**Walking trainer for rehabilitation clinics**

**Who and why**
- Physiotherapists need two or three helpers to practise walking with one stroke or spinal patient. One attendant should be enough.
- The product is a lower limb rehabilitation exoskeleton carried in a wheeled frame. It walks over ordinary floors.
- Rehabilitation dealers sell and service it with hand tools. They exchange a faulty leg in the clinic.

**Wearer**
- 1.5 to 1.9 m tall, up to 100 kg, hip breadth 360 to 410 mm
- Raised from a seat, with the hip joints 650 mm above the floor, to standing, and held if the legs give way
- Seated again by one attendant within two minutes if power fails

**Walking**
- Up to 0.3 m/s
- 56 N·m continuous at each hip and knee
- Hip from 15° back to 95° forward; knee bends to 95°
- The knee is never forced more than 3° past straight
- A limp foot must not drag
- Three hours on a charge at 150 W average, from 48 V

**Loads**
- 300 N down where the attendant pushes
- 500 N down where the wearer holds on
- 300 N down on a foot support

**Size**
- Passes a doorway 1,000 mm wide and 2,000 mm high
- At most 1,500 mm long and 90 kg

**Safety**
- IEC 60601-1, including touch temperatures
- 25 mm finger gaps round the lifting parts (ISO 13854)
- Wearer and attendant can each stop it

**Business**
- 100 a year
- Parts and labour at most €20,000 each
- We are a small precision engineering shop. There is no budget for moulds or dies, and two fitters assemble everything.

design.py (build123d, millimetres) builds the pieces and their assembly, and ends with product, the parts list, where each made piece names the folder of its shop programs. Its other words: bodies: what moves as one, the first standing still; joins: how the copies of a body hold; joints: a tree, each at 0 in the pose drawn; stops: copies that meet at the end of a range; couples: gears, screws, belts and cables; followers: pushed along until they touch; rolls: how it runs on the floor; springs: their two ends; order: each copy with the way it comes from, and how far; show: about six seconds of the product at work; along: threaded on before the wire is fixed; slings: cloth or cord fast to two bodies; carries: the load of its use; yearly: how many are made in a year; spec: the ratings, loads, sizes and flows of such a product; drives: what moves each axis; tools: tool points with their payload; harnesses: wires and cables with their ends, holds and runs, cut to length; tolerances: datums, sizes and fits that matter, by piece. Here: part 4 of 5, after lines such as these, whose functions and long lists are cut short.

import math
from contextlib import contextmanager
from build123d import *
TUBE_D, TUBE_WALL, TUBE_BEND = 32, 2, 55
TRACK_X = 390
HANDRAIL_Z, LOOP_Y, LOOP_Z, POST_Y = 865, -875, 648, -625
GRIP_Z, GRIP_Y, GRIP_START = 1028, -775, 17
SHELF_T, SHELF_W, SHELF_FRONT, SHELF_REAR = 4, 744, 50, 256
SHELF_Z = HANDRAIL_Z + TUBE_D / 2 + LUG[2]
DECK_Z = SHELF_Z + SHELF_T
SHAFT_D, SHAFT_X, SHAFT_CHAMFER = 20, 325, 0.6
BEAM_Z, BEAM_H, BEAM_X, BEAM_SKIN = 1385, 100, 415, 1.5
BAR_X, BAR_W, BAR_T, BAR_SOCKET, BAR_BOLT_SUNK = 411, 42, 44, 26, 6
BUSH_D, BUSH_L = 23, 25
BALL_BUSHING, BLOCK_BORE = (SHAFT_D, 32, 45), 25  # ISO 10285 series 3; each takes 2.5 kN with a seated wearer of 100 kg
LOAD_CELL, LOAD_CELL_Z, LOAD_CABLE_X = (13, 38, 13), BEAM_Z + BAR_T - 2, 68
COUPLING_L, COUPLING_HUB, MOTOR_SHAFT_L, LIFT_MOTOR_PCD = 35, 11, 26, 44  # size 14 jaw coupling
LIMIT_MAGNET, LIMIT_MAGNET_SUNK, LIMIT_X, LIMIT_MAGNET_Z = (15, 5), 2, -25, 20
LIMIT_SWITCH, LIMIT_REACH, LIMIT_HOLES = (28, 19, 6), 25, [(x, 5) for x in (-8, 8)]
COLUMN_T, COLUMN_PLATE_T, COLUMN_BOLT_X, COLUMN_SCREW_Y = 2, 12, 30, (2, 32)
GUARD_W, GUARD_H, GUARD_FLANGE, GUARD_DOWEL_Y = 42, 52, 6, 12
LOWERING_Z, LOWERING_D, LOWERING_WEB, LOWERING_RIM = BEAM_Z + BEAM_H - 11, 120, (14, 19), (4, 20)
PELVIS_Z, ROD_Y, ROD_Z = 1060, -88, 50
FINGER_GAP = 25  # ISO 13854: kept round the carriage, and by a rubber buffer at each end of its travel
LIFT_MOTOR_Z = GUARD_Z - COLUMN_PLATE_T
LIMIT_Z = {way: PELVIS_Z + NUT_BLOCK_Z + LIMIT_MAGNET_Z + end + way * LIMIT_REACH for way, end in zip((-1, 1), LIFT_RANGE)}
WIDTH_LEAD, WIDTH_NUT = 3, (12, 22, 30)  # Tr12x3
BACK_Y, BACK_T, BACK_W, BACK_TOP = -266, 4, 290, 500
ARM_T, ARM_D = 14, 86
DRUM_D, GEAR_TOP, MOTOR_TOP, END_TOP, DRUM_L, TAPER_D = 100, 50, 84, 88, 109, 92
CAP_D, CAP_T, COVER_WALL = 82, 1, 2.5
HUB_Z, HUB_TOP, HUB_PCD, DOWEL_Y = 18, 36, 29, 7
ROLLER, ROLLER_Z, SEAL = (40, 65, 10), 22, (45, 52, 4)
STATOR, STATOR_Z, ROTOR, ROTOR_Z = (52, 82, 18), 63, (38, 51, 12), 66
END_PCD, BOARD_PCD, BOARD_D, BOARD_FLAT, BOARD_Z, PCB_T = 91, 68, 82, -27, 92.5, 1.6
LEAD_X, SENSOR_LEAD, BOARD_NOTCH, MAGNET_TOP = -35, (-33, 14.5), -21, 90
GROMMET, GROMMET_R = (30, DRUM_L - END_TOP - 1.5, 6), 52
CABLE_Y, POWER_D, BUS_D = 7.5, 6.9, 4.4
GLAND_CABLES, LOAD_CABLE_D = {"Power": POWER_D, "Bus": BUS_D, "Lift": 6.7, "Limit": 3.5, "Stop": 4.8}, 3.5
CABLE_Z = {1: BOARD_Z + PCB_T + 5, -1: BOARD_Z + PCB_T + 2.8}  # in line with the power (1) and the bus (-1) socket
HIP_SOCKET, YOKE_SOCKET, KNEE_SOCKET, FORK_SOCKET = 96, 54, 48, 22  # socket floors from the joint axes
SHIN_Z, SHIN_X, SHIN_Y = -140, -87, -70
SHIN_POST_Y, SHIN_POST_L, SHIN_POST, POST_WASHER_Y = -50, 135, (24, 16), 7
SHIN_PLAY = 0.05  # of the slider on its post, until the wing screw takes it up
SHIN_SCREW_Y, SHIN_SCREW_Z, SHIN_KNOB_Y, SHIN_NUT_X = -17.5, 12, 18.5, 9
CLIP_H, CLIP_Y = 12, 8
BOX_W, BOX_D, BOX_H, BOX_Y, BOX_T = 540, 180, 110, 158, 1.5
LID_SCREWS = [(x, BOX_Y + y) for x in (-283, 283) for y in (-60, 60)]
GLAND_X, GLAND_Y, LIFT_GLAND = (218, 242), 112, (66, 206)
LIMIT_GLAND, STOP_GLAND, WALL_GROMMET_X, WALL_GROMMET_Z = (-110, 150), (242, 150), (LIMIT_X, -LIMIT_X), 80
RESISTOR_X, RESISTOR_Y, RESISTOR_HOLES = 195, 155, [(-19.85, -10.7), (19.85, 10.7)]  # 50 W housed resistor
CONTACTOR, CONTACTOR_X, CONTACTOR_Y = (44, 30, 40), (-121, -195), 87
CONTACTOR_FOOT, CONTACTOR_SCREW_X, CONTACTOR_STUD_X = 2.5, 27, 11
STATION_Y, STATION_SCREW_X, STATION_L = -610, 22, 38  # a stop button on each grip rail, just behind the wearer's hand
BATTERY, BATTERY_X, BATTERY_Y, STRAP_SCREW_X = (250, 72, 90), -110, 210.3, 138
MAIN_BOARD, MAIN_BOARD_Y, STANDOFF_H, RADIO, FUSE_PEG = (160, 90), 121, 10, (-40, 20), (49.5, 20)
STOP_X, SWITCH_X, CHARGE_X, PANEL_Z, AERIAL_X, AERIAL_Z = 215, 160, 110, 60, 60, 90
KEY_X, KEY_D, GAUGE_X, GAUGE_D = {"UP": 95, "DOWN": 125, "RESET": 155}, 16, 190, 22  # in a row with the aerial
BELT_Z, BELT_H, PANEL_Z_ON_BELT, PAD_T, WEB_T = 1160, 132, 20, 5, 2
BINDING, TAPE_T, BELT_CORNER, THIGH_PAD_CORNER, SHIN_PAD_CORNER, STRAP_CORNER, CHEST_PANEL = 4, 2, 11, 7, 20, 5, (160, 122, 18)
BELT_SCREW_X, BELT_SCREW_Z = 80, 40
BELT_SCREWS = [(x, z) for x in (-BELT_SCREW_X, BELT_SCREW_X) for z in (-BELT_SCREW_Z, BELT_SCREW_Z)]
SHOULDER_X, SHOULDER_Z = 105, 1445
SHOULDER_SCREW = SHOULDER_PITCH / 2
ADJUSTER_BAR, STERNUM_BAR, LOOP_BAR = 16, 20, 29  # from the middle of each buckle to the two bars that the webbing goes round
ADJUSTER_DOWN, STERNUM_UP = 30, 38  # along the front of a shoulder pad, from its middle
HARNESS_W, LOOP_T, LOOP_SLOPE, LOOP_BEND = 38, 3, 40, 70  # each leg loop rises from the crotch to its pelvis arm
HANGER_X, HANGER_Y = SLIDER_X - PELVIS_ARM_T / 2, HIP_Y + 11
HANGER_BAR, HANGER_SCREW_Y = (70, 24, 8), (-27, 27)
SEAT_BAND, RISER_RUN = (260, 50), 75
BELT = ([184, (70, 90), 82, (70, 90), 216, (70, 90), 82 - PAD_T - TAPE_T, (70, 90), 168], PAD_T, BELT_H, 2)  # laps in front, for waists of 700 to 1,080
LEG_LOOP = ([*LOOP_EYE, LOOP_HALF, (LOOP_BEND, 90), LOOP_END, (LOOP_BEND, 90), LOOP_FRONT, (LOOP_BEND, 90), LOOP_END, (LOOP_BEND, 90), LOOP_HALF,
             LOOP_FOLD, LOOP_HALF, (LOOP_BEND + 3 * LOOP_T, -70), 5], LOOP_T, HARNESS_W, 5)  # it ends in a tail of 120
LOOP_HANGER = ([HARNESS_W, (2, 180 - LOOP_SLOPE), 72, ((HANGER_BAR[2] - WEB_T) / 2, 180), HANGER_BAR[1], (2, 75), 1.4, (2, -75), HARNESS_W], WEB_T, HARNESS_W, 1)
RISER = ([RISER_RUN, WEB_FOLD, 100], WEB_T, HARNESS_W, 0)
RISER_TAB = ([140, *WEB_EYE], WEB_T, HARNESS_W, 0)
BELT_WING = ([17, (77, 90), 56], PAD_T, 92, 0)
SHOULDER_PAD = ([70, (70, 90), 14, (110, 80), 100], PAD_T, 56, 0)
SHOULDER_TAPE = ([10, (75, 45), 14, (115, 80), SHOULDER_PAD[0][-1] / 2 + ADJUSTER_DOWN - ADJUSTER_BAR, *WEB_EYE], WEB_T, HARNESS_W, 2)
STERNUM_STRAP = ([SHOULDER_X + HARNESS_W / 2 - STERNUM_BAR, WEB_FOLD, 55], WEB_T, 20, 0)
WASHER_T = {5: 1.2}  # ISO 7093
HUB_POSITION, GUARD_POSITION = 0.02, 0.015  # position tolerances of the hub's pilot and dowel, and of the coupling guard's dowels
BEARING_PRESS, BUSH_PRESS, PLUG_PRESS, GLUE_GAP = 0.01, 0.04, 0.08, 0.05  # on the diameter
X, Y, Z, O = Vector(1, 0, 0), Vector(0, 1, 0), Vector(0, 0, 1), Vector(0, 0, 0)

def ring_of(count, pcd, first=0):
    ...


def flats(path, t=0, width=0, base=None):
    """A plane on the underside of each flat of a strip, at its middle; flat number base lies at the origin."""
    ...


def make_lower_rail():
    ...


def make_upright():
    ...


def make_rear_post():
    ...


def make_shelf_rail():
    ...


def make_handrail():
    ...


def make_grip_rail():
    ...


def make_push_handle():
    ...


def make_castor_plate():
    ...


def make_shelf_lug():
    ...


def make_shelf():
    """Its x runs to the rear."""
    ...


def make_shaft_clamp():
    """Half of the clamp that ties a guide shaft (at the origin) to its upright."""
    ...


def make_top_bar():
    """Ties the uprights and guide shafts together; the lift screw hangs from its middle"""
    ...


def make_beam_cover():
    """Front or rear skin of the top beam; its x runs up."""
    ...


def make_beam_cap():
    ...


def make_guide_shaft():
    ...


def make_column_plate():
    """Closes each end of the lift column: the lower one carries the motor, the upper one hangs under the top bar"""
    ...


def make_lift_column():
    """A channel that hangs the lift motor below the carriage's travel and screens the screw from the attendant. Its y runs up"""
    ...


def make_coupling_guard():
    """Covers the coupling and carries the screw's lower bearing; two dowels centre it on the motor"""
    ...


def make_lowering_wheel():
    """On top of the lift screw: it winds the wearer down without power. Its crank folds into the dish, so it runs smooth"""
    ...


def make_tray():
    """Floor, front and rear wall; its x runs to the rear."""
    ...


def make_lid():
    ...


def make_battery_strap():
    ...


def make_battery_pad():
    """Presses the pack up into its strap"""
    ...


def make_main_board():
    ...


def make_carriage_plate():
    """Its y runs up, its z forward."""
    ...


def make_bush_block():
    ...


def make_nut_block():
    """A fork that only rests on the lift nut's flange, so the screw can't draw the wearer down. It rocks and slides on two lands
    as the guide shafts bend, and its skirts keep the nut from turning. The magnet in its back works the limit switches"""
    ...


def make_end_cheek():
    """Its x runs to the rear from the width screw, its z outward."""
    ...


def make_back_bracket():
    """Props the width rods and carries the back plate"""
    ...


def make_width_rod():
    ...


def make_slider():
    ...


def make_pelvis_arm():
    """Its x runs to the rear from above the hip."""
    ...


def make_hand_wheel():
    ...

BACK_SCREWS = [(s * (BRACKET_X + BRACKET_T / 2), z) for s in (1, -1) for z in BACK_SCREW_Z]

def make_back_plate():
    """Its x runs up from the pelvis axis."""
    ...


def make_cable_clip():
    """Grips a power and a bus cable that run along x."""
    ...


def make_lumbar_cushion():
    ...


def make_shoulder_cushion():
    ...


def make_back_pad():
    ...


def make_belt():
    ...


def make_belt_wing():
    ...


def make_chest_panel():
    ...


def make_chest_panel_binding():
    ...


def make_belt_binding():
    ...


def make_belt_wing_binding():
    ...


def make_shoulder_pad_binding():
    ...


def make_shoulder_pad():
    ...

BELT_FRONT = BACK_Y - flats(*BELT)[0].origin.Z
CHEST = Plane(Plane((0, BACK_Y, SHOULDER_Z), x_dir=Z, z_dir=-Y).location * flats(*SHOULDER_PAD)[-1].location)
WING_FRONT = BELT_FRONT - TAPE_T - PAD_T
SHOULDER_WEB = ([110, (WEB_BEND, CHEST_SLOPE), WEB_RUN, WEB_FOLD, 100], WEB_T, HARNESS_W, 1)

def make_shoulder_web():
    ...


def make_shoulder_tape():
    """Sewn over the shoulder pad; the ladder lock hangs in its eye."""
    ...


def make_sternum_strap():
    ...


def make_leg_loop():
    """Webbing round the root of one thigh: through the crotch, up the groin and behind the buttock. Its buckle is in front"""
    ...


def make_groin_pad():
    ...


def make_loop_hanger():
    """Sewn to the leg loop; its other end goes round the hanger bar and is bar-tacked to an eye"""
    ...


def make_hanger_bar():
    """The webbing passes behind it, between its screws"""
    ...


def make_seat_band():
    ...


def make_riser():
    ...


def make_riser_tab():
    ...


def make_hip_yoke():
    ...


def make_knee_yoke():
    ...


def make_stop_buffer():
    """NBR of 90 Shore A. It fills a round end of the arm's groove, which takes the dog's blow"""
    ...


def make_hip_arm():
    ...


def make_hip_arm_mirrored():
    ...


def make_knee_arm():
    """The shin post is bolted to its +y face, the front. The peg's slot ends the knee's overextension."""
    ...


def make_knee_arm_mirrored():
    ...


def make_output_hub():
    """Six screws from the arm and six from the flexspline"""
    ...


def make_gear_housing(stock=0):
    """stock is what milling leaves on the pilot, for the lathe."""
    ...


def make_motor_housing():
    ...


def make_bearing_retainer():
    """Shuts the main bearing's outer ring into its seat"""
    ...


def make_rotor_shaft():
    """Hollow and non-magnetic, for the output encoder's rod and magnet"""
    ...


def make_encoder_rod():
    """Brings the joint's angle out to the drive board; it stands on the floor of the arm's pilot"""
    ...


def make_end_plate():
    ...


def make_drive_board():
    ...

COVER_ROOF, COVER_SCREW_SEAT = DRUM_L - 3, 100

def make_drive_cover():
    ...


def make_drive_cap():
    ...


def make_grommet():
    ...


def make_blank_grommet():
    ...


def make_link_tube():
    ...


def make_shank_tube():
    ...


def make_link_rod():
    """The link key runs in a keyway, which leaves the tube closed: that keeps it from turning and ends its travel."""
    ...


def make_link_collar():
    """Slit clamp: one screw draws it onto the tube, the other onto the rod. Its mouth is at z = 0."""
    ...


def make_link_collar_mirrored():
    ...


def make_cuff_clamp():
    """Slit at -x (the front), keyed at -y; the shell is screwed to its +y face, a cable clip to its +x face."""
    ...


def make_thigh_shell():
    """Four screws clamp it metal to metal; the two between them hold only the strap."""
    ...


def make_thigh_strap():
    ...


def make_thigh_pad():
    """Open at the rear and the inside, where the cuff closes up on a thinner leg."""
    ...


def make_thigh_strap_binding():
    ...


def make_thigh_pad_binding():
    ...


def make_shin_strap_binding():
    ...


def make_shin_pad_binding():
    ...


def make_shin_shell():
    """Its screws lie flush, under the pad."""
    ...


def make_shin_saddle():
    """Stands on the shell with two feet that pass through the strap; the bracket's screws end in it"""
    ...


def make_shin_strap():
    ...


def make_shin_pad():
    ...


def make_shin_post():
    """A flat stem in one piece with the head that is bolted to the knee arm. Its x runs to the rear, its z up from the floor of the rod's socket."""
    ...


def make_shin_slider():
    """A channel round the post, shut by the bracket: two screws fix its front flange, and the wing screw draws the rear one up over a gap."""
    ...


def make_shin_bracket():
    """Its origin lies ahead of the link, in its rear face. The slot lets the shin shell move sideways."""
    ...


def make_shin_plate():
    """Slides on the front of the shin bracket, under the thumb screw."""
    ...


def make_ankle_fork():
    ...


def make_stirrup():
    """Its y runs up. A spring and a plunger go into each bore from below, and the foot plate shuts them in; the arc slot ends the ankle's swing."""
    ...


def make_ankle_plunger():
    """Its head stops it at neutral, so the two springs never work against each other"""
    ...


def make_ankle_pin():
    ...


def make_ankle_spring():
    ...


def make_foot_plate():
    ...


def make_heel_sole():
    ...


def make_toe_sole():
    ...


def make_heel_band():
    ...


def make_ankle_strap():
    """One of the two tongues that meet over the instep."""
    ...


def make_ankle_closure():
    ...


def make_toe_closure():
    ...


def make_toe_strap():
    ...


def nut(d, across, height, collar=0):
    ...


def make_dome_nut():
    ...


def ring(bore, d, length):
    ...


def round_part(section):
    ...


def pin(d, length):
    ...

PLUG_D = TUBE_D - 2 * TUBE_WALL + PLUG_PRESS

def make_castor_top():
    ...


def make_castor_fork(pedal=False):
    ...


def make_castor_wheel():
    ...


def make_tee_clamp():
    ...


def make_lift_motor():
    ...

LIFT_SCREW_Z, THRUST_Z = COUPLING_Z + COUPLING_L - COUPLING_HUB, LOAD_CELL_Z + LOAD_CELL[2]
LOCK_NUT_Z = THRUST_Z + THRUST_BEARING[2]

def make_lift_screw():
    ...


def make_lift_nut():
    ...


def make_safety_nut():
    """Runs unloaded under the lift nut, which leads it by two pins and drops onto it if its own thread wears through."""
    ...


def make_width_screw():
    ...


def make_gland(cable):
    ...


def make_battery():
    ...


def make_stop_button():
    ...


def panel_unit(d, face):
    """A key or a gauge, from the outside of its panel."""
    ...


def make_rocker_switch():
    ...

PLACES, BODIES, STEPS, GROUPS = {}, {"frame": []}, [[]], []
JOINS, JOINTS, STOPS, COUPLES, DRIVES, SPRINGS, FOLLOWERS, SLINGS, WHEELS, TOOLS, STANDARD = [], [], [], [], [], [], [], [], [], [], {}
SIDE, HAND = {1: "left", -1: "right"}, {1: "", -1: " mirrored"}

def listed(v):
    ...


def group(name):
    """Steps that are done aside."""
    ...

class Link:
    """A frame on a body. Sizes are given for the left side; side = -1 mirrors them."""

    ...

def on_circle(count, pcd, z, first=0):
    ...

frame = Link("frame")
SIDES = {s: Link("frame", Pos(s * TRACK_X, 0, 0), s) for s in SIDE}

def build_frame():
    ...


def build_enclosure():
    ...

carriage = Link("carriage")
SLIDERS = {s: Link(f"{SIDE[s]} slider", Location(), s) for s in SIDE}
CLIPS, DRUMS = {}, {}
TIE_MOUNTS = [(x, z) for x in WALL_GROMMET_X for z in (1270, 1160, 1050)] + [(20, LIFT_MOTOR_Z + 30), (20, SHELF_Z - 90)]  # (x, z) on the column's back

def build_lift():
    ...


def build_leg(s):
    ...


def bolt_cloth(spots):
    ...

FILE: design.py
def thread_strap(piece, form, bar, way, out, **joins):
    """Webbing that lies on a face, runs along way to a buckle's bar, and folds back on the side out. bar is the point of that face under the bar."""
    path, t, _, base = form
    return carriage.wrap(piece, bar - way * path[2 * base] / 2 + out * t, -out, way, **joins)


def hang_harness(belt):
    """The wearer's weight goes from the two leg loops to the pelvis arms; the riser and the seat band keep the loops up behind."""
    back, side, loops = BACK_Y - PAD_T, flats(*LEG_LOOP)[LEG_LOOP[3] + 1].origin, []
    for slider in SLIDERS.values():
        half, slope = Link("carriage", Location(), slider.side), X.rotate(Axis.Y, -LOOP_SLOPE)
        top = Vector(HANGER_X, HANGER_Y, PELVIS_Z + (HANGER_BAR[1] - LOOP_HANGER[0][2]) / 2)
        hook = flats(*LOOP_HANGER)[0].from_local_coords((0, 0, WEB_T))
        crotch = Vector(top.X - hook.Z, back - side.X, top.Z + hook.X) - slope * (2 * side.Z - LOOP_T)
        with group(slider.body + " hanger") as hung:
            slider.fit("Hanger bar", (HANGER_X, HANGER_Y, PELVIS_Z), -X)
            hanger = slider.wrap("Loop hanger", top, -X, Z)
        slider.put([hung], -15 * X)
        slider.screws("Button", 6, 16, [(HANGER_X - HANGER_BAR[2] / 2, HANGER_Y + y, PELVIS_Z) for y in HANGER_SCREW_Y], -X)
        half.fit("Loop buckle", crotch + slope * side.Z - Y * (side.X + LOOP_T), -Y, slope, come=-20 * Y)  # captive in the loop's sewn eye
        loops.append(loop := half.wrap("Leg loop", crotch, slope, Y, sew=hanger))
        groin = half.wrap("Groin pad", crotch + slope * LOOP_T, slope, Y, sew=loop)
        SLINGS.append([loop, "carriage", slider.body])
        TOOLS.append({"on": groin, "at": listed(slider.point(crotch + slope * (LOOP_T + PAD_T))), "payload_kg": 43.5})  # with both feet, a wearer of 100 kg
    level = crotch.Z + slope.Z * side.Z
    band = carriage.fit("Seat band", (0, back, level), Y, come=20 * Y, sew=loops)
    middle = Vector(0, back - WEB_T, level - SEAT_BAND[1] / 2 + RISER_RUN + ADJUSTER_BAR)
    lock = carriage.fit("Strap adjuster", middle + Y * 2 * WEB_T, Y, Z, come=20 * Y)
    thread_strap("Riser", RISER, middle - Z * ADJUSTER_BAR, Z, Y, sew=[band, lock])
    thread_strap("Riser tab", RISER_TAB, middle + Z * ADJUSTER_BAR, -Z, Y, sew=[belt, lock])


def build_vest():
    plate = carriage.fit("Back plate", (0, BACK_Y, PELVIS_Z), Y, Z, come=-60 * Y)
    carriage.screws("Button", 6, 16, [(x, BACK_Y, PELVIS_Z + z) for x, z in BACK_SCREWS], -Y)
    carriage.fit("Back pad", (0, BACK_Y, BELT_Z + BELT_H / 2 + BINDING + 155), -Y, Z, come=-60 * Y, glue=plate)
    belt = carriage.bound("Belt", BELT, (0, BACK_Y, BELT_Z), -Y, come=-60 * Y)
    bolt_cloth([(x, BELT_Z + z) for x, z in BELT_SCREWS])
    carriage.several("Lumbar cushion", [(s * BELT_SCREW_X, BACK_Y - PAD_T, BELT_Z) for s in SIDE], -Y, 30, glue=belt)
    carriage.wrap("Belt tape", (0, BELT_FRONT + PAD_T, BELT_Z), Y, Z, sew=belt)
    tapes = carriage.several("Belt tape", [(s * 42, BELT_FRONT, BELT_Z + PANEL_Z_ON_BELT - 8) for s in SIDE], -Y, 30, sew=belt)
    carriage.bound("Chest panel", None, (0, BELT_FRONT - TAPE_T, BELT_Z + PANEL_Z_ON_BELT), -Y, come=-40 * Y, sew=tapes)
    hang_harness(belt)
    down, out, webs = CHEST.x_dir, -CHEST.z_dir, []
    for s in SIDE:
        arch = carriage.bound("Shoulder pad", SHOULDER_PAD, (s * SHOULDER_X, BACK_Y, SHOULDER_Z), -Y, Z, come=-60 * Y)
        bolt_cloth([(s * SHOULDER_X, SHOULDER_Z + z) for z in (-SHOULDER_SCREW, SHOULDER_SCREW)])
        carriage.fit("Shoulder cushion", (s * SHOULDER_X, BACK_Y - PAD_T, SHOULDER_Z), -Y, come=-30 * Y, glue=arch)
        front, flank = Vector(s * (BELT[0][4] - BELT_WING[0][0]) / 2, WING_FRONT, BELT_Z + PANEL_Z_ON_BELT), flats(*BELT_WING)[-1].origin
        hook = carriage.fit("Wing tape", front + Vector(s * (flank.X - PAD_T), flank.Z, 0), -s * X, come=20 * s * X, sew=belt)
        wing = carriage.bound("Belt wing", BELT_WING, front, Y, s * X, come=40 * (s * X - Y), sew=hook)
        middle = CHEST.origin + X * s * SHOULDER_X + down * ADJUSTER_DOWN
        lock = carriage.fit("Strap adjuster", middle + out * 2 * WEB_T, out, down, come=40 * out)
        webs.append(thread_strap("Shoulder tape", SHOULDER_TAPE, middle - down * ADJUSTER_BAR, down, out, sew=[arch, lock]))
        thread_strap("Shoulder web", SHOULDER_WEB, middle + down * ADJUSTER_BAR, -down, out, sew=[wing, lock])
    middle = CHEST.origin - down * STERNUM_UP + out * (2 * WEB_T - flats(*SHOULDER_TAPE)[-1].origin.Z)
    buckle = carriage.fit("Sternum buckle", middle + out * 2 * WEB_T, out, come=40 * out)
    for s, web in zip(SIDE, webs):
        thread_strap("Sternum strap", STERNUM_STRAP, middle + X * s * STERNUM_BAR, -s * X, out, sew=[web, buckle])


def close_covers():
    for drum in DRUMS.values():
        ports = drum["ports"]
        cover = ports.fit("Drive cover", come=25 * Z)
        ports.screws("Button", 3, 16, on_circle(2, BOARD_PCD, COVER_SCREW_SEAT, 135))
        ports.fit("Drive cap", (0, 0, DRUM_L - CAP_T), come=20 * Z, glue=cover)
    frame.fit("Lid", (0, BOX_Y, DECK_Z + BOX_H), come=140 * Z)
    frame.screws("Button", 4, 6, [(x, y, DECK_Z + BOX_T) for x, y in LID_SCREWS])


build_frame()
build_enclosure()
build_lift()
for leg_side in SIDE:
    build_leg(leg_side)
close_covers()
build_vest()

# ================================================================ Wiring
# Rails:  BAT 48 V 24 A    battery (43 A for seconds); charged at 54.6 V 2 A through a 3 A fuse and a diode, so the socket's pins are dead
#         +48V 24 A        BAT through a 30 A fuse and two DC contactors in series, one for each stop channel, after a precharge through 15 ohm; the controller
#                          reads their mirror contacts. Each of the three stop buttons breaks both coils, and also takes ENABLE from all five bridges.
#                          Above 58 V a chopper puts the brake resistor across it
#         LEG_L, LEG_R     +48V through a 15 A fuse for each leg: 10.4 A, 20 A for seconds
#         ON 48 V 1 A      BAT through a fuse of its own and the power switch; gives +12V (contactor coils, gates, ENABLE) and +3V3 (logic, lift sensors)
# Hip and knee motors, 5.2 A each (220 W at 88%), 10 A peak: the bridge on the drum's own drive board, by the motor leads; both encoders lie on that board.
# A thermistor in the winding and one at the case: from 100 and 46 C the buzzer sounds and the leg is let down; at 120 or 48 C the bridge stops.
# IEC 60601-1 allows 48 C on the case, which a hand may touch, and 43 C on the output arm, which may lie against the wearer.
# Each leg: one power and one bus cable from the main board to the hip board, and a second pair on to the knee board.
# ENABLE is 12 V into an optocoupler on each drive board, and returns by BUS_GND, so the motor current can't shift it.
# Lift motor, 2.7 A, and its Hall encoder: bridge, 5 A fuse, current shunt and inputs on the main board, by the lift cable; 3.2 A ends a move.
# The load cell gives the weight that the harness takes. Raising stops above 1,700 N, and lowering under 250 N: the empty carriage weighs 350 N.
# Limit switches: each blocks its direction at the lift's bridge, and sets the count anew. There are no brakes or fans.
# The keys on the enclosure raise, lower and reset without the radio. Under a fifth of the charge the buzzer sounds, and the lift only lowers.
# The therapist's tablet gives all other commands, by the aerial.
MOTOR_AMPS, LIFT_AMPS = 5.2, 2.7
HARNESSES = []
WIRED_AFTER = f"Button screw M4x20-{len(CLIPS)}"
LEG_CABLES = {
    "power": ("2x1.5 robot cable", POWER_D, 1, lambda motors, rail="": [["GND", "1", "1", "black", MOTOR_AMPS * motors], [rail + "+48V", "2", "2", "red", MOTOR_AMPS * motors]]),
    "bus": ("4x0.14 screened robot cable", BUS_D, -1, lambda motors, rail="": [[net, pin, pin, colour, 0.05] for net, pin, colour in zip(("CANH", "CANL", "ENABLE", "GND>" * bool(rail) + "BUS_GND"), "1234", ("white", "brown", "green", "yellow"))]),
}
FREE = {  # in the enclosure, lift loop, clip to hip, in a hood, hip loop, down the thigh
    "power": (205, 800, 240, 7, 435, 270),
    "bus": (225, 800, 245, 14.5, 410, 275),
}


def harness(name, ends, holds, runs, **conductors):
    HARNESSES.append({"name": name, "after": WIRED_AFTER, "ends": ends, "holds": holds, "runs": runs, **conductors})


def gland_hold(copy, x, y):
    return {"by": copy, "at": [x, y, SHELF_Z - 7], "along": [0, 0, -1]}


def hood(drum, looks, lane):
    """The plug and the grommet of one cable at a drum."""
    ports, (copy, way) = drum["ports"], drum["grommets"][looks]
    end = {"board": drum["board"], "ref": f"J{1 + (way == Y) + 2 * (lane < 0)}"}
    return end, {"by": copy, "at": listed(ports.point(way * (GROMMET_R + GROMMET[2] / 2) + Z.cross(way) * lane * CABLE_Y + Z * CABLE_Z[lane])), "along": listed(ports.way(way))}


def clip_hold(name, lane):
    copy, place = CLIPS[name]
    return {"by": copy, "at": listed(place.point((0, lane * CLIP_Y, CLIP_H / 2))), "along": listed(place.way(X))}


def wire_leg(s):
    side = SIDE[s]
    hip, knee = DRUMS[side + " hip"], DRUMS[side + " knee"]
    for (what, (kind, d, lane, cores)), x in zip(LEG_CABLES.items(), GLAND_X):
        boxed, lift_loop, to_hip, hooded, hip_loop, to_knee = FREE[what]
        source = {"board": "Main board-1", "ref": f"J{2 + (lane < 0) + 2 * (s < 0)}", "fitted_in_place": True}
        plug, grommet_in = hood(hip, "up", lane)
        harness(f"{side} hip {what}", {"main": source, "hip": plug},
                {"gland": gland_hold(f"{what.title()} gland-{1 + (s < 0)}", s * x, GLAND_Y), "arm": clip_hold(side + " arm", lane), "hood": grommet_in},
                [["main", boxed, "gland", lift_loop, [s * x, 0, 640], "arm", to_hip, "hood", hooded, "hip"]], cables=[{"kind": kind, "d": d, "from": "main", "to": "hip", "cores": cores(2, f"LEG_{side[0].upper()}>")}])
        (source, grommet_out), (plug, grommet_in) = hood(hip, "rear", lane), hood(knee, "up", lane)
        bow = listed(CLIPS[side + " thigh"][1].point((-s * 85, 25 + lane * CLIP_Y, 55)))  # leads the slack clear of the collar
        harness(f"{side} knee {what}", {"hip": source, "knee": plug}, {"out": grommet_out, "thigh": clip_hold(side + " thigh", lane), "hood": grommet_in},
                [["hip", hooded, "out", hip_loop, "thigh", to_knee, bow, "hood", hooded, "knee"]], cables=[{"kind": kind, "d": d, "from": "hip", "to": "knee", "cores": cores(1)}])


def wire_motor(name, drum):
    ports = drum["ports"]
    leads = {"on": drum["stator"], "by": "lead", "at": listed(ports.point((LEAD_X, 0, STATOR_Z + STATOR[2]))), "out": listed(ports.way(Z)), "row": listed(ports.way(Y)), "pitch": 3}
    harness(name + " motor", {"motor": leads, "board": {"board": drum["board"], "ref": "J5", "amps": 8.5}}, {}, [["motor", 21, "board"]],  # Micro-Fit with its AWG18 contacts
            wires=[[net, f"motor.{k}", f"board.{k}", f"AWG18 silicone {colour}", MOTOR_AMPS] for k, net, colour in ((1, "U", "red"), (2, "V", "yellow"), (3, "W", "blue"))])
    sensor = {**leads, "at": listed(ports.point((*SENSOR_LEAD, STATOR_Z + STATOR[2]))), "pitch": 1.25}
    harness(name + " thermistor", {"winding": sensor, "board": {"board": drum["board"], "ref": "J6"}}, {}, [["winding", 18, "board"]],
            wires=[[net, f"winding.{k}", f"board.{k}", "AWG28 PTFE white", 0.001] for k, net in ((1, "T_WINDING"), (2, "GND"))])


def wire_enclosure():
    wall, level, pack = BOX_Y + BOX_D / 2, DECK_Z + PANEL_Z, Vector(BATTERY_X + BATTERY[0] / 2, BATTERY_Y, DECK_Z + 48)
    harness("battery", {"pack": {"on": "Battery-1", "by": "XT60", "at": listed(pack - 23 * Y), "out": [1, 0, 0], "row": [0, 0, 1]}, "main": {"board": "Main board-1", "ref": "J1"}}, {},
            [["pack", 56, "main"]], wires=[[net, f"pack.{k}", f"main.{k}", f"AWG12 silicone {colour}", 4 * MOTOR_AMPS + LIFT_AMPS] for k, net, colour in ((1, "GND", "black"), (2, "BAT", "red"))])
    harness("charging", {"main": {"board": "Main board-1", "ref": "J8"},
                         "socket": {"on": "Charge socket-1", "by": "solder", "at": [CHARGE_X, wall - 12, level], "out": [0, -1, 0], "row": [0, 0, 1], "pitch": 6}}, {},
            [["main", 145, "socket"]], wires=[["GND", "main.1", "socket.1", "AWG20 silicone black", 2], ["CHARGE", "main.2", "socket.2", "AWG20 silicone red", 2]])
    harness("panel", {"main": {"board": "Main board-1", "ref": "J7"},
                      "switch": {"on": "Power switch-1", "by": "spade 4.8", "at": [SWITCH_X, wall - 17, level], "out": [0, -1, 0], "row": [1, 0, 0], "pitch": 7},
                      "stop": {"on": "Stop button-1", "by": "ferrule", "at": [STOP_X, wall - 34, level], "out": [0, -1, 0], "row": [1, 0, 0], "pitch": 5}},
            {"fork": {"at": [SWITCH_X - 30, wall - 75, level], "along": [1, 0.5, 0]}},
            [{"via": ["main", 120, "fork"], "cover": "braid"}, ["fork", 60, "switch"], ["fork", 105, "stop"]],
            wires=[[net, f"main.{k}", to, f"AWG22 {colour}", 0.3] for k, (net, to, colour) in enumerate((
                ("KEY", "switch.1", "red"), ("ON", "switch.2", "orange"), ("+12V", "stop.1", "yellow"), ("LOOP_1", "stop.2", "white"), ("+12V", "stop.3", "yellow"), ("LOOP_2", "stop.4", "grey")), 1)])
    harness("aerial", {"aerial": {"on": "Aerial-1", "by": "lead", "at": [AERIAL_X, wall - 8, DECK_Z + AERIAL_Z], "out": [0, -1, 0]},
                       "radio": {"on": "Main board-1", "by": "U.FL", "at": [RADIO[0] + 6, MAIN_BOARD_Y + RADIO[1] + 6, DECK_Z + STANDOFF_H + PCB_T + 3.2], "out": [0, 0, 1], "exit": [1, 0, 0]}}, {},
            [["aerial", 175, "radio"]], cables=[{"kind": "coax", "d": 1.13, "from": "aerial", "to": "radio"}])
    harness("brake resistor", {"main": {"board": "Main board-1", "ref": "J9"},
                               "resistor": {"on": "Brake resistor-1", "by": "lead", "at": [RESISTOR_X - 25, RESISTOR_Y, DECK_Z + BOX_T + 9], "out": [-1, 0, 0], "row": [0, 1, 0], "pitch": 5}}, {},
            [["main", 120, "resistor"]], wires=[[net, f"main.{k}", f"resistor.{k}", "AWG22 silicone white", 1] for k, net in ((1, "DUMP"), (2, "BRAKE"))])


def wire_keys():
    units = {name: (f"Panel key-{k}", x) for k, (name, x) in enumerate(KEY_X.items(), 1)} | {"gauge": ("Battery gauge-1", GAUGE_X)}
    back, level = BOX_Y + BOX_D / 2 - 22, DECK_Z + AERIAL_Z
    ends = {name: {"on": copy, "by": "solder", "at": [x, back, level], "out": [0, -1, 0], "row": [0, 0, 1], "pitch": 6} for name, (copy, x) in units.items()}
    pins = [(net, f"{name}.{pin}") for name in units for pin, net in ((1, "KEY_" + name if name in KEY_X else "ON"), (2, "GND"))]
    harness("keys", {"main": {"board": "Main board-1", "ref": "J16"}, **ends}, {"fork": {"at": [KEY_X["UP"] - 25, back - 50, level], "along": [1, 0.3, 0]}},
            [{"via": ["main", 145, "fork"], "cover": "braid"}, *(["fork", free, name] for free, name in zip((60, 85, 110, 145), units))],
            wires=[[net, f"main.{k}", to, "AWG24 " + {"GND": "black", "ON": "orange"}.get(net, "white"), 0.01] for k, (net, to) in enumerate(pins, 1)])


def wire_contactors():
    floor = DECK_Z + BOX_T

    def stud(k, s, out):
        return {"on": f"Contactor-{k}", "by": "ring M4", "at": [CONTACTOR_X[k - 1] + s * CONTACTOR_STUD_X, CONTACTOR_Y, floor + CONTACTOR[2]], "out": listed(out), "row": [0, 0, 1]}

    def heavy(net, start, end):
        return [net, start, end, "AWG12 silicone red", 4 * MOTOR_AMPS + LIFT_AMPS]

    harness("contactor loop", {"main": {"board": "Main board-1", "ref": "J13"}, "feed": stud(1, 1, Y), "return": stud(2, -1, Y)}, {"fork": {"at": [-65, 140, floor + 70], "along": [-1, 0, 0]}},
            [["main", 110, "fork"], ["fork", 74, "feed"], ["fork", 175, "return"]], wires=[heavy("FUSED", "main.2", "feed.1"), heavy("+48V", "main.1", "return.1")])
    harness("contactor link", {"first": stud(1, -1, -X), "second": stud(2, 1, X)}, {}, [["first", 30, "second"]], wires=[heavy("MID", "first.1", "second.1")])
    leads = {f"coil {k}": {"on": f"Contactor-{k}", "by": "lead", "at": [x, CONTACTOR_Y + CONTACTOR[1] / 2, floor + 12], "out": [0, 1, 0], "row": [1, 0, 0], "pitch": 2} for k, x in enumerate(CONTACTOR_X, 1)}
    nets = ("STOP_1", "COIL_1", "+3V3", "MIRROR", "STOP_2", "COIL_2", "MIRROR", "RELEASED")
    harness("contactor coils", {"main": {"board": "Main board-1", "ref": "J14"}, **leads}, {"fork": {"at": [-92, 124, floor + 28], "along": [-1, 0, 0]}},
            [{"via": ["main", 105, "fork"], "cover": "braid"}, ["fork", 44, "coil 1"], ["fork", 125, "coil 2"]],
            wires=[[net, f"main.{k + 1}", f"coil {k // 4 + 1}.{k % 4 + 1}", "AWG24 " + ("red", "black", "white", "white")[k % 4], 0.17] for k, net in enumerate(nets)])


def mount_hold(k, d):
    x, z = TIE_MOUNTS[k - 1]
    return {"tie": f"Tie mount-{k}", "at": [x, SHELF_FRONT + 4.6 + d / 2, z], "along": [0, 0, 1]}


def wire_lift():
    d = GLAND_CABLES["Lift"]
    harness("lift", {"main": {"board": "Main board-1", "ref": "J6", "fitted_in_place": True}, "motor": {"on": "Lift motor-1", "by": "lead", "at": [0, 28, LIFT_MOTOR_Z - 80], "out": [0, 1, 0]}},
            {"gland": gland_hold("Lift gland-1", *LIFT_GLAND), "upper": mount_hold(8, d), "lower": mount_hold(7, d)}, [["main", 137, "gland", 200, "upper", 108, "lower", 135, "motor"]],
            cables=[{"kind": "6x0.5 cable", "d": d, "from": "main", "to": "motor", "cores": [[net, str(k), str(k), colour, amps] for k, (net, colour, amps) in enumerate((
                ("LIFT_A", "red", LIFT_AMPS), ("LIFT_B", "blue", LIFT_AMPS), ("GND", "black", 0.02), ("+3V3", "orange", 0.02), ("HALL_A", "white", 0.01), ("HALL_B", "green", 0.01)), 1)]}])
    d = GLAND_CABLES["Limit"]
    wall, second = ({"by": f"Wall grommet-{k}", "at": [x, BOX_Y - BOX_D / 2 + BOX_T / 2, DECK_Z + WALL_GROMMET_Z], "along": [0, 1, 0]} for k, x in enumerate(WALL_GROMMET_X, 1))
    for name, way, ref, holds, run in (("lower", -1, "J10", {"gland": gland_hold("Limit gland-1", *LIMIT_GLAND)}, [180, "gland", 84]),
                                       ("upper", 1, "J11", {"wall": wall, **{f"tie {k}": mount_hold(k, d) for k in (1, 2, 3)}}, [80, "tie 1", 112, "tie 2", 112, "tie 3", 90, "wall", 75])):
        switch = {"on": f"Limit switch-{1 + (way > 0)}", "by": "lead", "at": [LIMIT_X, SHELF_FRONT + LIMIT_SWITCH[2] / 2, LIMIT_Z[way] - way * LIMIT_SWITCH[0] / 2], "out": [0, 0, -way]}
        harness(name + " limit", {"switch": switch, "main": {"board": "Main board-1", "ref": ref, "fitted_in_place": True}}, holds, [["switch", *run, "main"]],
                cables=[{"kind": "2x0.14 cable", "d": d, "from": "main", "to": "switch", "cores": [["+3V3", "1", "1", "brown", 0.01], [name.upper() + "_FREE", "2", "2", "white", 0.01]]}])
    cell = {"on": "Load cell-1", "by": "lead", "at": [LOAD_CELL[1] / 2, 0, LOAD_CELL_Z + 8], "out": [1, 0, 0]}
    lead = [[LOAD_CABLE_X - 4, 0, BEAM_Z + BAR_T - 3], [LOAD_CABLE_X + 12, 8, BEAM_Z - 5], [LOAD_CABLE_X, SHELF_FRONT + 6, BEAM_Z - 50]]
    harness("load cell", {"cell": cell, "main": {"board": "Main board-1", "ref": "J17", "fitted_in_place": True}}, {"wall": second, **{f"tie {k}": mount_hold(k, LOAD_CABLE_D) for k in (4, 5, 6)}},
            [["cell", 255, *lead, "tie 4", 112, "tie 5", 112, "tie 6", 90, "wall", 140, "main"]],
            cables=[{"kind": "4x0.08 screened cable", "d": LOAD_CABLE_D, "from": "main", "to": "cell", "cores": [[net, str(k), str(k), colour, 0.01] for k, (net, colour) in enumerate((
                ("+3V3", "red"), ("GND", "black"), ("CELL_P", "green"), ("CELL_N", "white")), 1)]}])

def wire_stop_station(s):
    """Along the outside of the grip rail, and down the upright. The stop loops pass the right button, then the left."""
    d, k = GLAND_CABLES["Stop"], 1 + (s < 0)
    x, (ref, into, onward) = s * (TRACK_X + (TUBE_D + d) / 2 + 0.1), {-1: ("J12", "LOOP", "LINK"), 1: ("J15", "LINK", "STOP")}[s]
    ties = {name: {"tie": f"Grip rail-{k}", "at": [x, y, GRIP_Z], "along": [0, 1, 0]} for name, y in (("front", -470), ("middle", -300), ("rear", -130))}
    harness(SIDE[s] + " stop", {"station": {"on": f"Stop station-{k}", "by": "lead", "at": [x, STATION_Y + STATION_L / 2, GRIP_Z + 12], "out": [0, 1, 0]},
                                "main": {"board": "Main board-1", "ref": ref, "fitted_in_place": True}},
            {**ties, "upright": {"tie": f"Upright-{k}", "at": [x, 0, HANDRAIL_Z + 45], "along": [0, 0, -1]}, "gland": gland_hold(f"Stop gland-{k}", s * STOP_GLAND[0], STOP_GLAND[1])},
            [["station", 123, "front", 172, "middle", 172, "rear", 200, "upright", 360, [s * TRACK_X, 70, HANDRAIL_Z - 60], "gland", {-1: 225, 1: 265}[s], "main"]],
            cables=[{"kind": "4x0.25 cable", "d": d, "from": "main", "to": "station", "cores": [[net, str(pin), str(pin), colour, 0.17] for pin, (net, colour) in enumerate((
                (into + "_1", "white"), (onward + "_1", "brown"), (into + "_2", "green"), (onward + "_2", "yellow")), 1)]}])


for leg_side in SIDE:
    wire_leg(leg_side)
    wire_stop_station(leg_side)
for drum_name in DRUMS:
    wire_motor(drum_name, DRUMS[drum_name])
wire_enclosure()
wire_contactors()
wire_keys()
wire_lift()

# ================================================================ Parts list
STEEL, AL, AL7, SHEET = "mild steel S235", "aluminium 6061-T6", "aluminium 7075-T6", "aluminium 5052-H32"
PAINT, ANODISED = "#2b2d31 paint", "#232428 anodised aluminium"
MADE = [
    (STEEL, PAINT, ["Lower rail", "Upright", "Rear post", "Shelf rail", "Handrail", "Grip rail", "Push handle", "Castor plate", "Shelf lug"]),
    ("hardened shaft steel", "chrome", ["Guide shaft", "Width rod"]),
    (SHEET, PAINT, ["Shelf", "Tray", "Lid", "Beam cover", "Lift column"]),
    (SHEET, ANODISED, ["Battery strap", "Back plate", "Thigh shell", "Shin shell", "Shin plate", "Heel band"]),
    (SHEET, "#27548f anodised aluminium", ["Drive cap"]),
    (AL, ANODISED, ["Shaft clamp", "Top bar", "Column plate", "Carriage plate", "Bush block", "Nut block", "End cheek", "Back bracket", "Slider", "Pelvis arm", "Hand wheel", "Lowering wheel",
                    "Motor housing", "End plate", "Bearing retainer", "Hanger bar", "Link tube", "Shank tube", "Link collar", "Link collar mirrored", "Cuff clamp",
                    "Shin slider", "Shin saddle", "Coupling guard"]),
    (AL7, ANODISED, ["Hip yoke", "Knee yoke", "Gear housing", "Hip arm", "Hip arm mirrored", "Knee arm", "Knee arm mirrored", "Shin post", "Shin bracket", "Ankle fork", "Stirrup", "Foot plate"]),
    ("alloy steel 42CrMo4", "blackened steel", ["Output hub", "Ankle plunger"]),
    ("alloy steel 42CrMo4", "nickel", ["Link rod"]),
    ("stainless steel 303", "stainless steel", ["Ankle pin", "Encoder rod", "Rotor shaft"]),
    ("spring steel", "blackened steel", ["Ankle spring"]),
    ("PA12", "#232428 plastic", ["Beam cap", "Drive cover", "Cable clip"]),
    ("rubber", "black rubber", ["Heel sole", "Toe sole", "Grommet", "Blank grommet"]),
    ("rubber NBR", "black rubber", ["Stop buffer"]),
    ("foam", "black foam", ["Battery pad"]),
    ("fabric", "black cloth", ["Back pad", "Belt", "Belt wing", "Chest panel", "Shoulder pad", "Shoulder web", "Sternum strap", "Thigh strap", "Thigh pad", "Shin strap", "Shin pad", "Ankle strap", "Toe strap",
                               "Shoulder tape", "Ankle closure", "Toe closure", "Lumbar cushion", "Shoulder cushion", "Leg loop", "Groin pad", "Loop hanger", "Seat band", "Riser", "Riser tab"]),
    ("fabric", "#2f6a9e cloth", [piece + " binding" for piece in ("Belt", "Belt wing", "Chest panel", "Shoulder pad", "Thigh strap", "Thigh pad", "Shin strap", "Shin pad")]),
    ("FR4", "green plastic", ["Drive board", "Main board"]),
]


def thread(d, pitch, start, end, male=False):
    return {"male": male, "d": d, "pitch": pitch, "from": list(start), "to": list(end)}


def unit(name, material, finish, grams, **more):
    """A bought unit; grams names its pieces."""
    return {piece: {"bought": name, "material": material, "finish": finish, "grams": g, **more} for piece, g in grams.items()}


BOUGHT = {
    **{piece: {"bought": name, "finish": "blackened steel"} for piece, name in STANDARD.items()},
    **{piece: {"bought": name} for piece, name in {
        "Lock nut M5": "ISO7040 M5", "Thin nut M12": "ISO4035 M12x1", "Dowel 4x16": "ISO2338 4x16", "Dome nut M5": "DIN1587 M5", "Aerial nut": "ISO4035 M6", "Nut M3": "ISO4032 M3", "Limit magnet": "MAGNET 15x5",
        "E-clip": "DIN6799 8", "Clinch nut M5": "CLINCH M5", "Standoff": "STANDOFF M3x10", "O-ring": "ORING 89x1.5", "Power switch": "SWITCH rocker",
        **{f"Bearing {size} {part}": f"BEARING {size}" for size in (6001, 6801, 6805) for part in ("inner", "outer")}}.items()},
    **unit("swivel castor 100 mm, plate 56 x 56, 100 kg", "steel", "blackened steel", {"Castor top": 150, "Castor fork": 230}),
    **unit("swivel castor 100 mm, plate 56 x 56, 100 kg", "PA6", "#2257a8 plastic", {"Castor wheel": 190}),
    **unit("swivel castor 100 mm with foot brake, plate 56 x 56, 100 kg", "steel", "blackened steel", {"Brake castor top": 150, "Brake castor fork": 290}),
    **unit("swivel castor 100 mm with foot brake, plate 56 x 56, 100 kg", "PA6", "#2257a8 plastic", {"Brake castor wheel": 190}),
    **unit("ribbed end plug for tube 32 x 2", "LDPE", "black plastic", {"Tube plug": 6}),
    **unit("knurled threaded insert M8 for tube 32 x 2", "steel", "zinc steel", {"Tube insert": 100}, threads=[thread(8, 1.25, O, -25 * Z)]),
    **unit("pressed tee clamp half for 32 mm tube", "steel", PAINT, {"Tee clamp": 105}),
    **unit("polymer plain bush 20 x 23 x 25", "acetal (POM)", "#d8cf9a plastic", {"Slide bush": 4}),
    **unit("self-aligning linear ball bushing 20 x 32 x 45, sealed, 4 kN dynamic", "steel", "steel", {"Ball bushing": 70}),
    **unit("polymer flange bush 8 x 10 x 15", "acetal (POM)", "dark grey plastic", {"Flange bush": 1}),
    **unit("polymer plain bush 10 x 12 x 15", "acetal (POM)", "dark grey plastic", {"Ankle bush": 1}),
    **unit("planetary gear motor 48 V 130 W, 150 rpm, 6 Nm, with Hall encoder", "steel", "black paint", {"Lift motor": 1500},
           threads=[thread(5, 0.8, (x, y, 0), (x, y, -12)) for x, y in ring_of(4, LIFT_MOTOR_PCD, 45)]),
    **unit("planetary gear motor 48 V 130 W, 150 rpm, 6 Nm, with Hall encoder", "steel", "steel", {"Lift motor shaft": 40}),
    **unit("clamp jaw coupling size 14, 12 / 12, 30 x 35, 12.5 Nm", "aluminium", "aluminium", {"Coupling": 45}),
    **unit("lead screw Tr20x4 with flange nut and safety nut, ends machined", "steel", "steel", {"Lift screw": 1450},
           threads=[thread(12, 1, (LOWERING_Z - LIFT_SCREW_Z) * Z, (LOCK_NUT_Z - 1 - LIFT_SCREW_Z) * Z, True)]),
    **unit("lead screw Tr20x4 with flange nut and safety nut, ends machined", "bronze", "bronze", {"Lift nut": 280, "Safety nut": 145}),
    **unit("lead screw Tr12x3, right and left hand, with two round nuts, ends machined", "steel", "steel", {"Width screw": 390}),
    **unit("lead screw Tr12x3, right and left hand, with two round nuts, ends machined", "bronze", "bronze", {"Width nut": 75}),
    **unit("thrust ball bearing 51101, 12 x 26 x 9", "steel", "steel", {"Thrust bearing lower": 13, "Thrust bearing upper": 9}),
    **unit("through-hole load cell 13 x 38 x 13, 5 kN, 350 ohm, 2 mV/V, with screened lead", "stainless steel", "stainless steel", {"Load cell": 85}),
    **unit("safety fold-away handle 16 x 65, sprung shut, M5", "steel", "blackened steel", {"Crank base": 16}, threads=[thread(5, 0.8, O, 6.5 * Z)]),
    **unit("safety fold-away handle 16 x 65, sprung shut, M5", "steel", "black plastic", {"Crank grip": 28}),
    **unit("push button 16 mm, momentary, 1 NO", "PA6", "dark grey plastic", {"Panel key": 7}, threads=[thread(KEY_D, 1, O, -12 * Z, True)]),
    **unit("ring nut M16x1", "PA6", "black plastic", {"Panel key nut": 1}, threads=[thread(KEY_D, 1, O, 4 * Z)]),
    **unit("battery gauge 22 mm for a 48 V lithium-ion pack", "PA6", "dark grey plastic", {"Battery gauge": 14}, threads=[thread(GAUGE_D, 1, O, -12 * Z, True)]),
    "Cuff key": {"bought": "parallel key DIN 6885-3, A 6 x 4 x 70", "material": "steel", "finish": "steel"},
    "Link key": {"bought": "parallel key DIN 6885-1, A 6 x 6 x 18, C45", "material": "steel", "finish": "steel"},
    **unit("soft thermal gap pad 15 x 15 x 5, 3 W/mK, insulating, self-adhesive", "silicone", "grey rubber", {"Gap pad": 3}),
    **unit("crossed roller bearing RB4010, 40 x 65 x 10", "steel", "steel", {"Crossed roller inner": 62, "Crossed roller outer": 98}),
    **unit("strain wave reducer set, flat, size 25, 120:1, 110 Nm repeated peak", "steel", "steel", {"Circular spline": 125, "Flexspline": 40, "Wave generator": 75}),
    **unit("frameless brushless motor 82 x 18, 48 V 220 W, 0.7 Nm, 3000 rpm, 10k NTC in the winding", "steel", "copper", {"Motor stator": 310}),
    **unit("frameless brushless motor 82 x 18, 48 V 220 W, 0.7 Nm, 3000 rpm, 10k NTC in the winding", "steel", "steel", {"Motor rotor": 82}),
    **unit("encoder ring magnet 12 x 20 x 1.5, eight poles on its face", "steel", "nickel", {"Rotor magnet ring": 2}),
    **unit("hollow rubber buffer 40 x 22 x 25", "rubber", "black rubber", {"Lift buffer": 25}),
    **unit("lip seal 45 x 52 x 4", "rubber NBR", "black rubber", {"Lip seal": 4}),
    **{kind + " gland": {"bought": f"cable gland M12x1.5 for {d} mm cable", "material": "PA6", "finish": "black plastic", "grams": 5, "threads": [thread(12, 1.5, O, -8 * Z, True)]}
       for kind, d in GLAND_CABLES.items()},
    **unit("wave spring washer 17 x 20.7, 1.6 free, 25 N at 1", "spring steel", "steel", {"Wave spring": 0.3}),
    **unit("magnetic limit switch, flat pack 28 x 19 x 6, normally closed, opens at 1 mT", "PA6", "black plastic", {"Limit switch": 8}),
    **unit("sealed DC contactor, 50 A, breaks 400 A at 60 V, NC mirror contact, 12 V 2 W coil with leads, M4 studs with nuts and boots", "PA6", "black plastic", {"Contactor": 120}),
    **unit("wirewound brake resistor 22 ohm in an aluminium case, size HS50, with leads", "aluminium", "brass", {"Brake resistor": 35}),
    **unit("emergency stop button in a box, latching, 2 NC, 60 V 2 A, with clamp for 32 mm tube", "PA6", "black plastic", {"Stop station": 60},
           threads=[thread(4, 0.7, (x, 0, 0.5), (x, 0, 14)) for x in (-STATION_SCREW_X, STATION_SCREW_X)]),
    **unit("emergency stop button in a box, latching, 2 NC, 60 V 2 A, with clamp for 32 mm tube", "steel", PAINT, {"Station clamp": 28}),
    **unit("emergency stop button in a box, latching, 2 NC, 60 V 2 A, with clamp for 32 mm tube", "PA6", "#c0281e plastic", {"Station button": 10}),
    **unit("self-adhesive cable tie mount 19 x 19", "PA6", "black plastic", {"Tie mount": 1}),
    **unit("rubber grommet for an 8 mm hole and 3.5 mm cable", "rubber", "black rubber", {"Wall grommet": 0.4}),
    **{name + " tape": {"bought": f"sew-on hook-and-loop tape, a mated pair, {size}", "material": "fabric", "finish": "black cloth"}
       for name, size in (("Belt", "100 x 64"), ("Wing", "80 x 44"), ("Thigh", "68 x 102"), ("Shin", "68 x 83"), ("Ankle", "44 x 49"), ("Toe", "38 x 52"))},
    **unit("load-rated adjustable quick-release steel buckle for 38 mm webbing, 10 kN", "steel", "blackened steel", {"Loop buckle": 150}),
    **unit("lithium-ion battery pack 48 V 14 Ah in an ABS case, with 30 A BMS protection (50 A peak), fuse and thermistor", "ABS", "#1d3f78 plastic", {"Battery": 3300}),
    **unit("emergency stop button 22 mm, latching, 2 NC, 60 V 2 A", "PA6", "#c0281e plastic", {"Stop button": 35}, threads=[thread(22, 1, O, -14 * Z, True)]),
    **unit("ring nut M22x1", "PA6", "black plastic", {"Stop button nut": 2, "Battery gauge nut": 2}, threads=[thread(22, 1, O, 5 * Z)]),
    **unit("charge socket GX16, 2 pins, 5 A", "brass", "nickel", {"Charge socket": 12}, threads=[thread(16, 1, O, -9 * Z, True)]),
    **unit("panel nut M16x1", "brass", "nickel", {"Charge socket nut": 3}, threads=[thread(16, 1, O, 3 * Z)]),
    **unit("stub aerial 2.4 GHz, M6 bulkhead, with U.FL pigtail", "ABS", "black plastic", {"Aerial": 7}, threads=[thread(6, 1, O, -8 * Z, True)]),
    **{f"Large washer M{d}": {"bought": f"large plain washer DIN 9021, {d + 0.3} x {3 * d}", "material": "steel", "finish": "blackened steel"} for d in WASHER_T},
    "Stop pin 5x30": {"bought": "hardened dowel pin DIN 6325, 5 m6 x 30", "material": "bearing steel 100Cr6", "finish": "steel"},
    **unit("diametric encoder magnet 4 x 2", "steel", "nickel", {"Output magnet": 0.2}),
    **unit("knurled thumb screw M5x20", "steel", "black plastic", {"Thumb screw": 6}, threads=[thread(5, 0.8, O, -20 * Z, True)]),
    **unit("wing screw M6x30", "steel", "black plastic", {"Wing screw": 12}, threads=[thread(6, 1, O, -30 * Z, True)]),
    **unit("ladder lock for 38 mm webbing", "acetal (POM)", "black plastic", {"Strap adjuster": 9}),
    **unit("side-release buckle for 20 mm webbing", "acetal (POM)", "black plastic", {"Sternum buckle": 7}),
}


def close_holes(zone, *spots):
    """Dowel holes and pilots, by a point on each."""
    return {"features": [{"at": list(p), "position": zone} for p in spots]}


def close_face(datum, face, band):
    return {"datums": [list(datum)], "features": [{"at": list(face), "place": band}]}


TOLERANCES = {
    "Shin post": close_face((0, -SHIN_POST[1] / 2, SHIN_Z + KNEE_SOCKET), (0, SHIN_POST[1] / 2, SHIN_Z + KNEE_SOCKET), 0.03),
    "Shin slider": close_face((SHIN_SCREW_Y, SHIN_POST[1] / 2, 0), (0, -SHIN_POST[1] / 2 - SHIN_PLAY, 0), 0.02),
    "Output hub": close_holes(HUB_POSITION, (0, DOWEL_Y, ROLLER_Z), (ROLLER[0] / 2, 0, ROLLER_Z)),
    **{f"{kind} arm{HAND[s]}": close_holes(HUB_POSITION, (0, s * DOWEL_Y, ARM_T), (ROLLER[0] / 2, 0, (HUB_Z + ROLLER_Z) / 2)) for kind in ("Hip", "Knee") for s in SIDE},
    **{piece: close_holes(GUARD_POSITION, *[(s * COLUMN_BOLT_X, GUARD_DOWEL_Y, GUARD_FLANGE / 2) for s in SIDE]) for piece in ("Column plate", "Coupling guard")},
}


def copies(piece, shape):
    return [place * shape for place in PLACES[piece]]


if __name__ == "__main__":
    assembly = Compound(children=[
        *copies("Lower rail", make_lower_rail()),  # Lower rail
        *copies("Castor plate", make_castor_plate()),  # Castor plate
        *copies("Upright", make_upright()),  # Upright
        *copies("Handrail", make_handrail()),  # Handrail
        *copies("Shelf rail", make_shelf_rail()),  # Shelf rail
        *copies("Rear post", make_rear_post()),  # Rear post
        *copies("Shelf lug", make_shelf_lug()),  # Shelf lug
        *copies("Push handle", make_push_handle()),  # Push handle
        *copies("Grip rail", make_grip_rail()),  # Grip rail
        *copies("Shelf", make_shelf()),  # Shelf
        *copies("Tray", make_tray()),  # Tray
        *copies("Main board", make_main_board()),  # Main board
        *copies("Battery pad", make_battery_pad()),  # Battery pad
        *copies("Battery strap", make_battery_strap()),  # Battery strap
        *copies("Guide shaft", make_guide_shaft()),  # Guide shaft
        *copies("Shaft clamp", make_shaft_clamp()),  # Shaft clamp
        *copies("Column plate", make_column_plate()),  # Column plate
        *copies("Coupling guard", make_coupling_guard()),  # Coupling guard
        *copies("Lift column", make_lift_column()),  # Lift column
        *copies("Lowering wheel", make_lowering_wheel()),  # Lowering wheel
        *copies("Slider", make_slider()),  # Slider
        *copies("Pelvis arm", make_pelvis_arm()),  # Pelvis arm
        *copies("Width rod", make_width_rod()),  # Width rod
        *copies("Back bracket", make_back_bracket()),  # Back bracket
        *copies("End cheek", make_end_cheek()),  # End cheek
        *copies("Hand wheel", make_hand_wheel()),  # Hand wheel
        *copies("Carriage plate", make_carriage_plate()),  # Carriage plate
        *copies("Bush block", make_bush_block()),  # Bush block
        *copies("Nut block", make_nut_block()),  # Nut block
        *copies("Top bar", make_top_bar()),  # Top bar
        *copies("Beam cover", make_beam_cover()),  # Beam cover
        *copies("Beam cap", make_beam_cap()),  # Beam cap
        *copies("Rotor shaft", make_rotor_shaft()),  # Rotor shaft
        *copies("End plate", make_end_plate()),  # End plate
        *copies("Motor housing", make_motor_housing()),  # Motor housing
        *copies("Bearing retainer", make_bearing_retainer()),  # Bearing retainer
        *copies("Hip yoke", make_hip_yoke()),  # Hip yoke
        *copies("Output hub", make_output_hub()),  # Output hub
        *copies("Gear housing", make_gear_housing()),  # Gear housing
        *copies("Hip arm", make_hip_arm()),  # Hip arm
        *copies("Hip arm mirrored", make_hip_arm_mirrored()),  # Hip arm mirrored
        *copies("Encoder rod", make_encoder_rod()),  # Encoder rod
        *copies("Drive board", make_drive_board()),  # Drive board
        *copies("Grommet", make_grommet()),  # Grommet
        *copies("Knee yoke", make_knee_yoke()),  # Knee yoke
        *copies("Knee arm", make_knee_arm()),  # Knee arm
        *copies("Knee arm mirrored", make_knee_arm_mirrored()),  # Knee arm mirrored
        *copies("Stop buffer", make_stop_buffer()),  # Stop buffer
        *copies("Blank grommet", make_blank_grommet()),  # Blank grommet
        *copies("Stirrup", make_stirrup()),  # Stirrup
        *copies("Foot plate", make_foot_plate()),  # Foot plate
        *copies("Heel sole", make_heel_sole()),  # Heel sole
        *copies("Toe sole", make_toe_sole()),  # Toe sole
        *copies("Heel band", make_heel_band()),  # Heel band
        *copies("Ankle fork", make_ankle_fork()),  # Ankle fork
        *copies("Link tube", make_link_tube()),  # Link tube
        *copies("Ankle spring", make_ankle_spring()),  # Ankle spring
        *copies("Ankle pin", make_ankle_pin()),  # Ankle pin
        *copies("Link collar", make_link_collar()),  # Link collar
        *copies("Link collar mirrored", make_link_collar_mirrored()),  # Link collar mirrored
        *copies("Toe strap", make_toe_strap()),  # Toe strap
        *copies("Toe closure", make_toe_closure()),  # Toe closure
        *copies("Ankle strap", make_ankle_strap()),  # Ankle strap
        *copies("Link rod", make_link_rod()),  # Link rod
        *copies("Cuff clamp", make_cuff_clamp()),  # Cuff clamp
        *copies("Cable clip", make_cable_clip()),  # Cable clip
        *copies("Thigh shell", make_thigh_shell()),  # Thigh shell
        *copies("Thigh strap", make_thigh_strap()),  # Thigh strap
        *copies("Thigh pad", make_thigh_pad()),  # Thigh pad
        *copies("Shin post", make_shin_post()),  # Shin post
        *copies("Shin slider", make_shin_slider()),  # Shin slider
        *copies("Shin bracket", make_shin_bracket()),  # Shin bracket
        *copies("Shin shell", make_shin_shell()),  # Shin shell
        *copies("Shin saddle", make_shin_saddle()),  # Shin saddle
        *copies("Shin pad", make_shin_pad()),  # Shin pad
        *copies("Shin strap", make_shin_strap()),  # Shin strap
        *copies("Drive cover", make_drive_cover()),  # Drive cover
        *copies("Drive cap", make_drive_cap()),  # Drive cap
        *copies("Lid", make_lid()),  # Lid
        *copies("Back plate", make_back_plate()),  # Back plate
        *copies("Back pad", make_back_pad()),  # Back pad
        *copies("Belt", make_belt()),  # Belt
        *copies("Chest panel", make_chest_panel()),  # Chest panel
        *copies("Shoulder pad", make_shoulder_pad()),  # Shoulder pad
        *copies("Belt wing", make_belt_wing()),  # Belt wing
        *copies("Shoulder web", make_shoulder_web()),  # Shoulder web
        *copies("Shoulder tape", make_shoulder_tape()),  # Shoulder tape
        *copies("Sternum strap", make_sternum_strap()),  # Sternum strap
        *copies("Shank tube", make_shank_tube()),  # Shank tube
        *copies("Ankle plunger", make_ankle_plunger()),  # Ankle plunger
        *copies("Ankle closure", make_ankle_closure()),  # Ankle closure
        *copies("Shin plate", make_shin_plate()),  # Shin plate
        *copies("Lumbar cushion", make_lumbar_cushion()),  # Lumbar cushion
        *copies("Shoulder cushion", make_shoulder_cushion()),  # Shoulder cushion
        *copies("Hanger bar", make_hanger_bar()),  # Hanger bar
        *copies("Loop hanger", make_loop_hanger()),  # Loop hanger
        *copies("Leg loop", make_leg_loop()),  # Leg loop
        *copies("Groin pad", make_groin_pad()),  # Groin pad
        *copies("Seat band", make_seat_band()),  # Seat band
        *copies("Riser", make_riser()),  # Riser
        *copies("Riser tab", make_riser_tab()),  # Riser tab
        *copies("Belt binding", make_belt_binding()),  # Belt binding
        *copies("Belt wing binding", make_belt_wing_binding()),  # Belt wing binding
        *copies("Chest panel binding", make_chest_panel_binding()),  # Chest panel binding
        *copies("Shoulder pad binding", make_shoulder_pad_binding()),  # Shoulder pad binding
        *copies("Thigh strap binding", make_thigh_strap_binding()),  # Thigh strap binding
        *copies("Thigh pad binding", make_thigh_pad_binding()),  # Thigh pad binding
        *copies("Shin strap binding", make_shin_strap_binding()),  # Shin strap binding
        *copies("Shin pad binding", make_shin_pad_binding()),  # Shin pad binding
        *copies("Tube plug", round_part([(0, 0), (22, 0), (22, -14), (PLUG_D, -14, 1), (PLUG_D, 0), (TUBE_D, 0), (TUBE_D, 5, 2), (0, 5)])),  # Tube plug
        *copies("Tube insert", round_part([(8, 0), (8, -25), (PLUG_D, -25, 1), (PLUG_D, 0)])),  # Tube insert
        *copies("Castor top", make_castor_top()),  # Castor top
        *copies("Castor fork", make_castor_fork()),  # Castor fork
        *copies("Castor wheel", make_castor_wheel()),  # Castor wheel
        *copies("Brake castor top", make_castor_top()),  # Brake castor top
        *copies("Brake castor fork", make_castor_fork(True)),  # Brake castor fork
        *copies("Brake castor wheel", make_castor_wheel()),  # Brake castor wheel
        *copies("Tee clamp", make_tee_clamp()),  # Tee clamp
        *copies("Dome nut M5", make_dome_nut()),  # Dome nut M5
        *copies("Power gland", make_gland(POWER_D)),  # Power gland
        *copies("Bus gland", make_gland(BUS_D)),  # Bus gland
        *copies("Lift gland", make_gland(GLAND_CABLES["Lift"])),  # Lift gland
        *copies("Limit gland", make_gland(GLAND_CABLES["Limit"])),  # Limit gland
        *copies("Stop gland", make_gland(GLAND_CABLES["Stop"])),  # Stop gland
        *copies("Standoff", ring(3, 4.2, STANDOFF_H)),  # Standoff
        *copies("Stop button", make_stop_button()),  # Stop button
        *copies("Stop button nut", ring(22, 29, 5)),  # Stop button nut
        *copies("Charge socket", round_part([(0, -12), (16, -12), (16, 0), (19, 0), (19, 2), (16, 2), (16, 8), (13, 8), (13, 1), (0, 1)])),  # Charge socket
        *copies("Charge socket nut", nut(16, 19, 3)),  # Charge socket nut
        *copies("Aerial", round_part([(0, -8), (6, -8), (6, 0), (10, 0), (8, 28, 2), (0, 28)])),  # Aerial
        *copies("Aerial nut", nut(6, 10, 3.2)),  # Aerial nut
        *copies("Panel key", panel_unit(KEY_D, 4)),  # Panel key
        *copies("Panel key nut", ring(KEY_D, 21, 4)),  # Panel key nut
        *copies("Battery gauge", panel_unit(GAUGE_D, 1.5)),  # Battery gauge
        *copies("Battery gauge nut", ring(GAUGE_D, 29, 5)),  # Battery gauge nut
        *copies("Power switch", make_rocker_switch()),  # Power switch
        *copies("Battery", make_battery()),  # Battery
        *copies("Lock nut M5", nut(5, 8, 4.7, 1.5)),  # Lock nut M5
        *copies("Lift motor", make_lift_motor()),  # Lift motor
        *copies("Lift motor shaft", pin(12, 14 + MOTOR_SHAFT_L)),  # Lift motor shaft
        *copies("Coupling", ring(12, 30, COUPLING_L)),  # Coupling
        *copies("Slide bush", ring(SHAFT_D + 0.08, BUSH_D + BUSH_PRESS, BUSH_L)),  # Slide bush
        *copies("Ball bushing", ring(SHAFT_D + 0.02, *BALL_BUSHING[1:])),  # Ball bushing
        *copies("Width nut", ring(WIDTH_NUT[0] + 0.1, *WIDTH_NUT[1:])),  # Width nut
        *copies("Width screw", make_width_screw()),  # Width screw
        *copies("Flange bush", round_part([(8, -1), (15, -1), (15, 0), (10 + BUSH_PRESS, 0), (10 + BUSH_PRESS, 14), (8, 14)])),  # Flange bush
        *copies("Lift buffer", ring(22, 40, FINGER_GAP)),  # Lift buffer
        *copies("Lift nut", make_lift_nut()),  # Lift nut
        *copies("Safety nut", make_safety_nut()),  # Safety nut
        *copies("Lift screw", make_lift_screw()),  # Lift screw
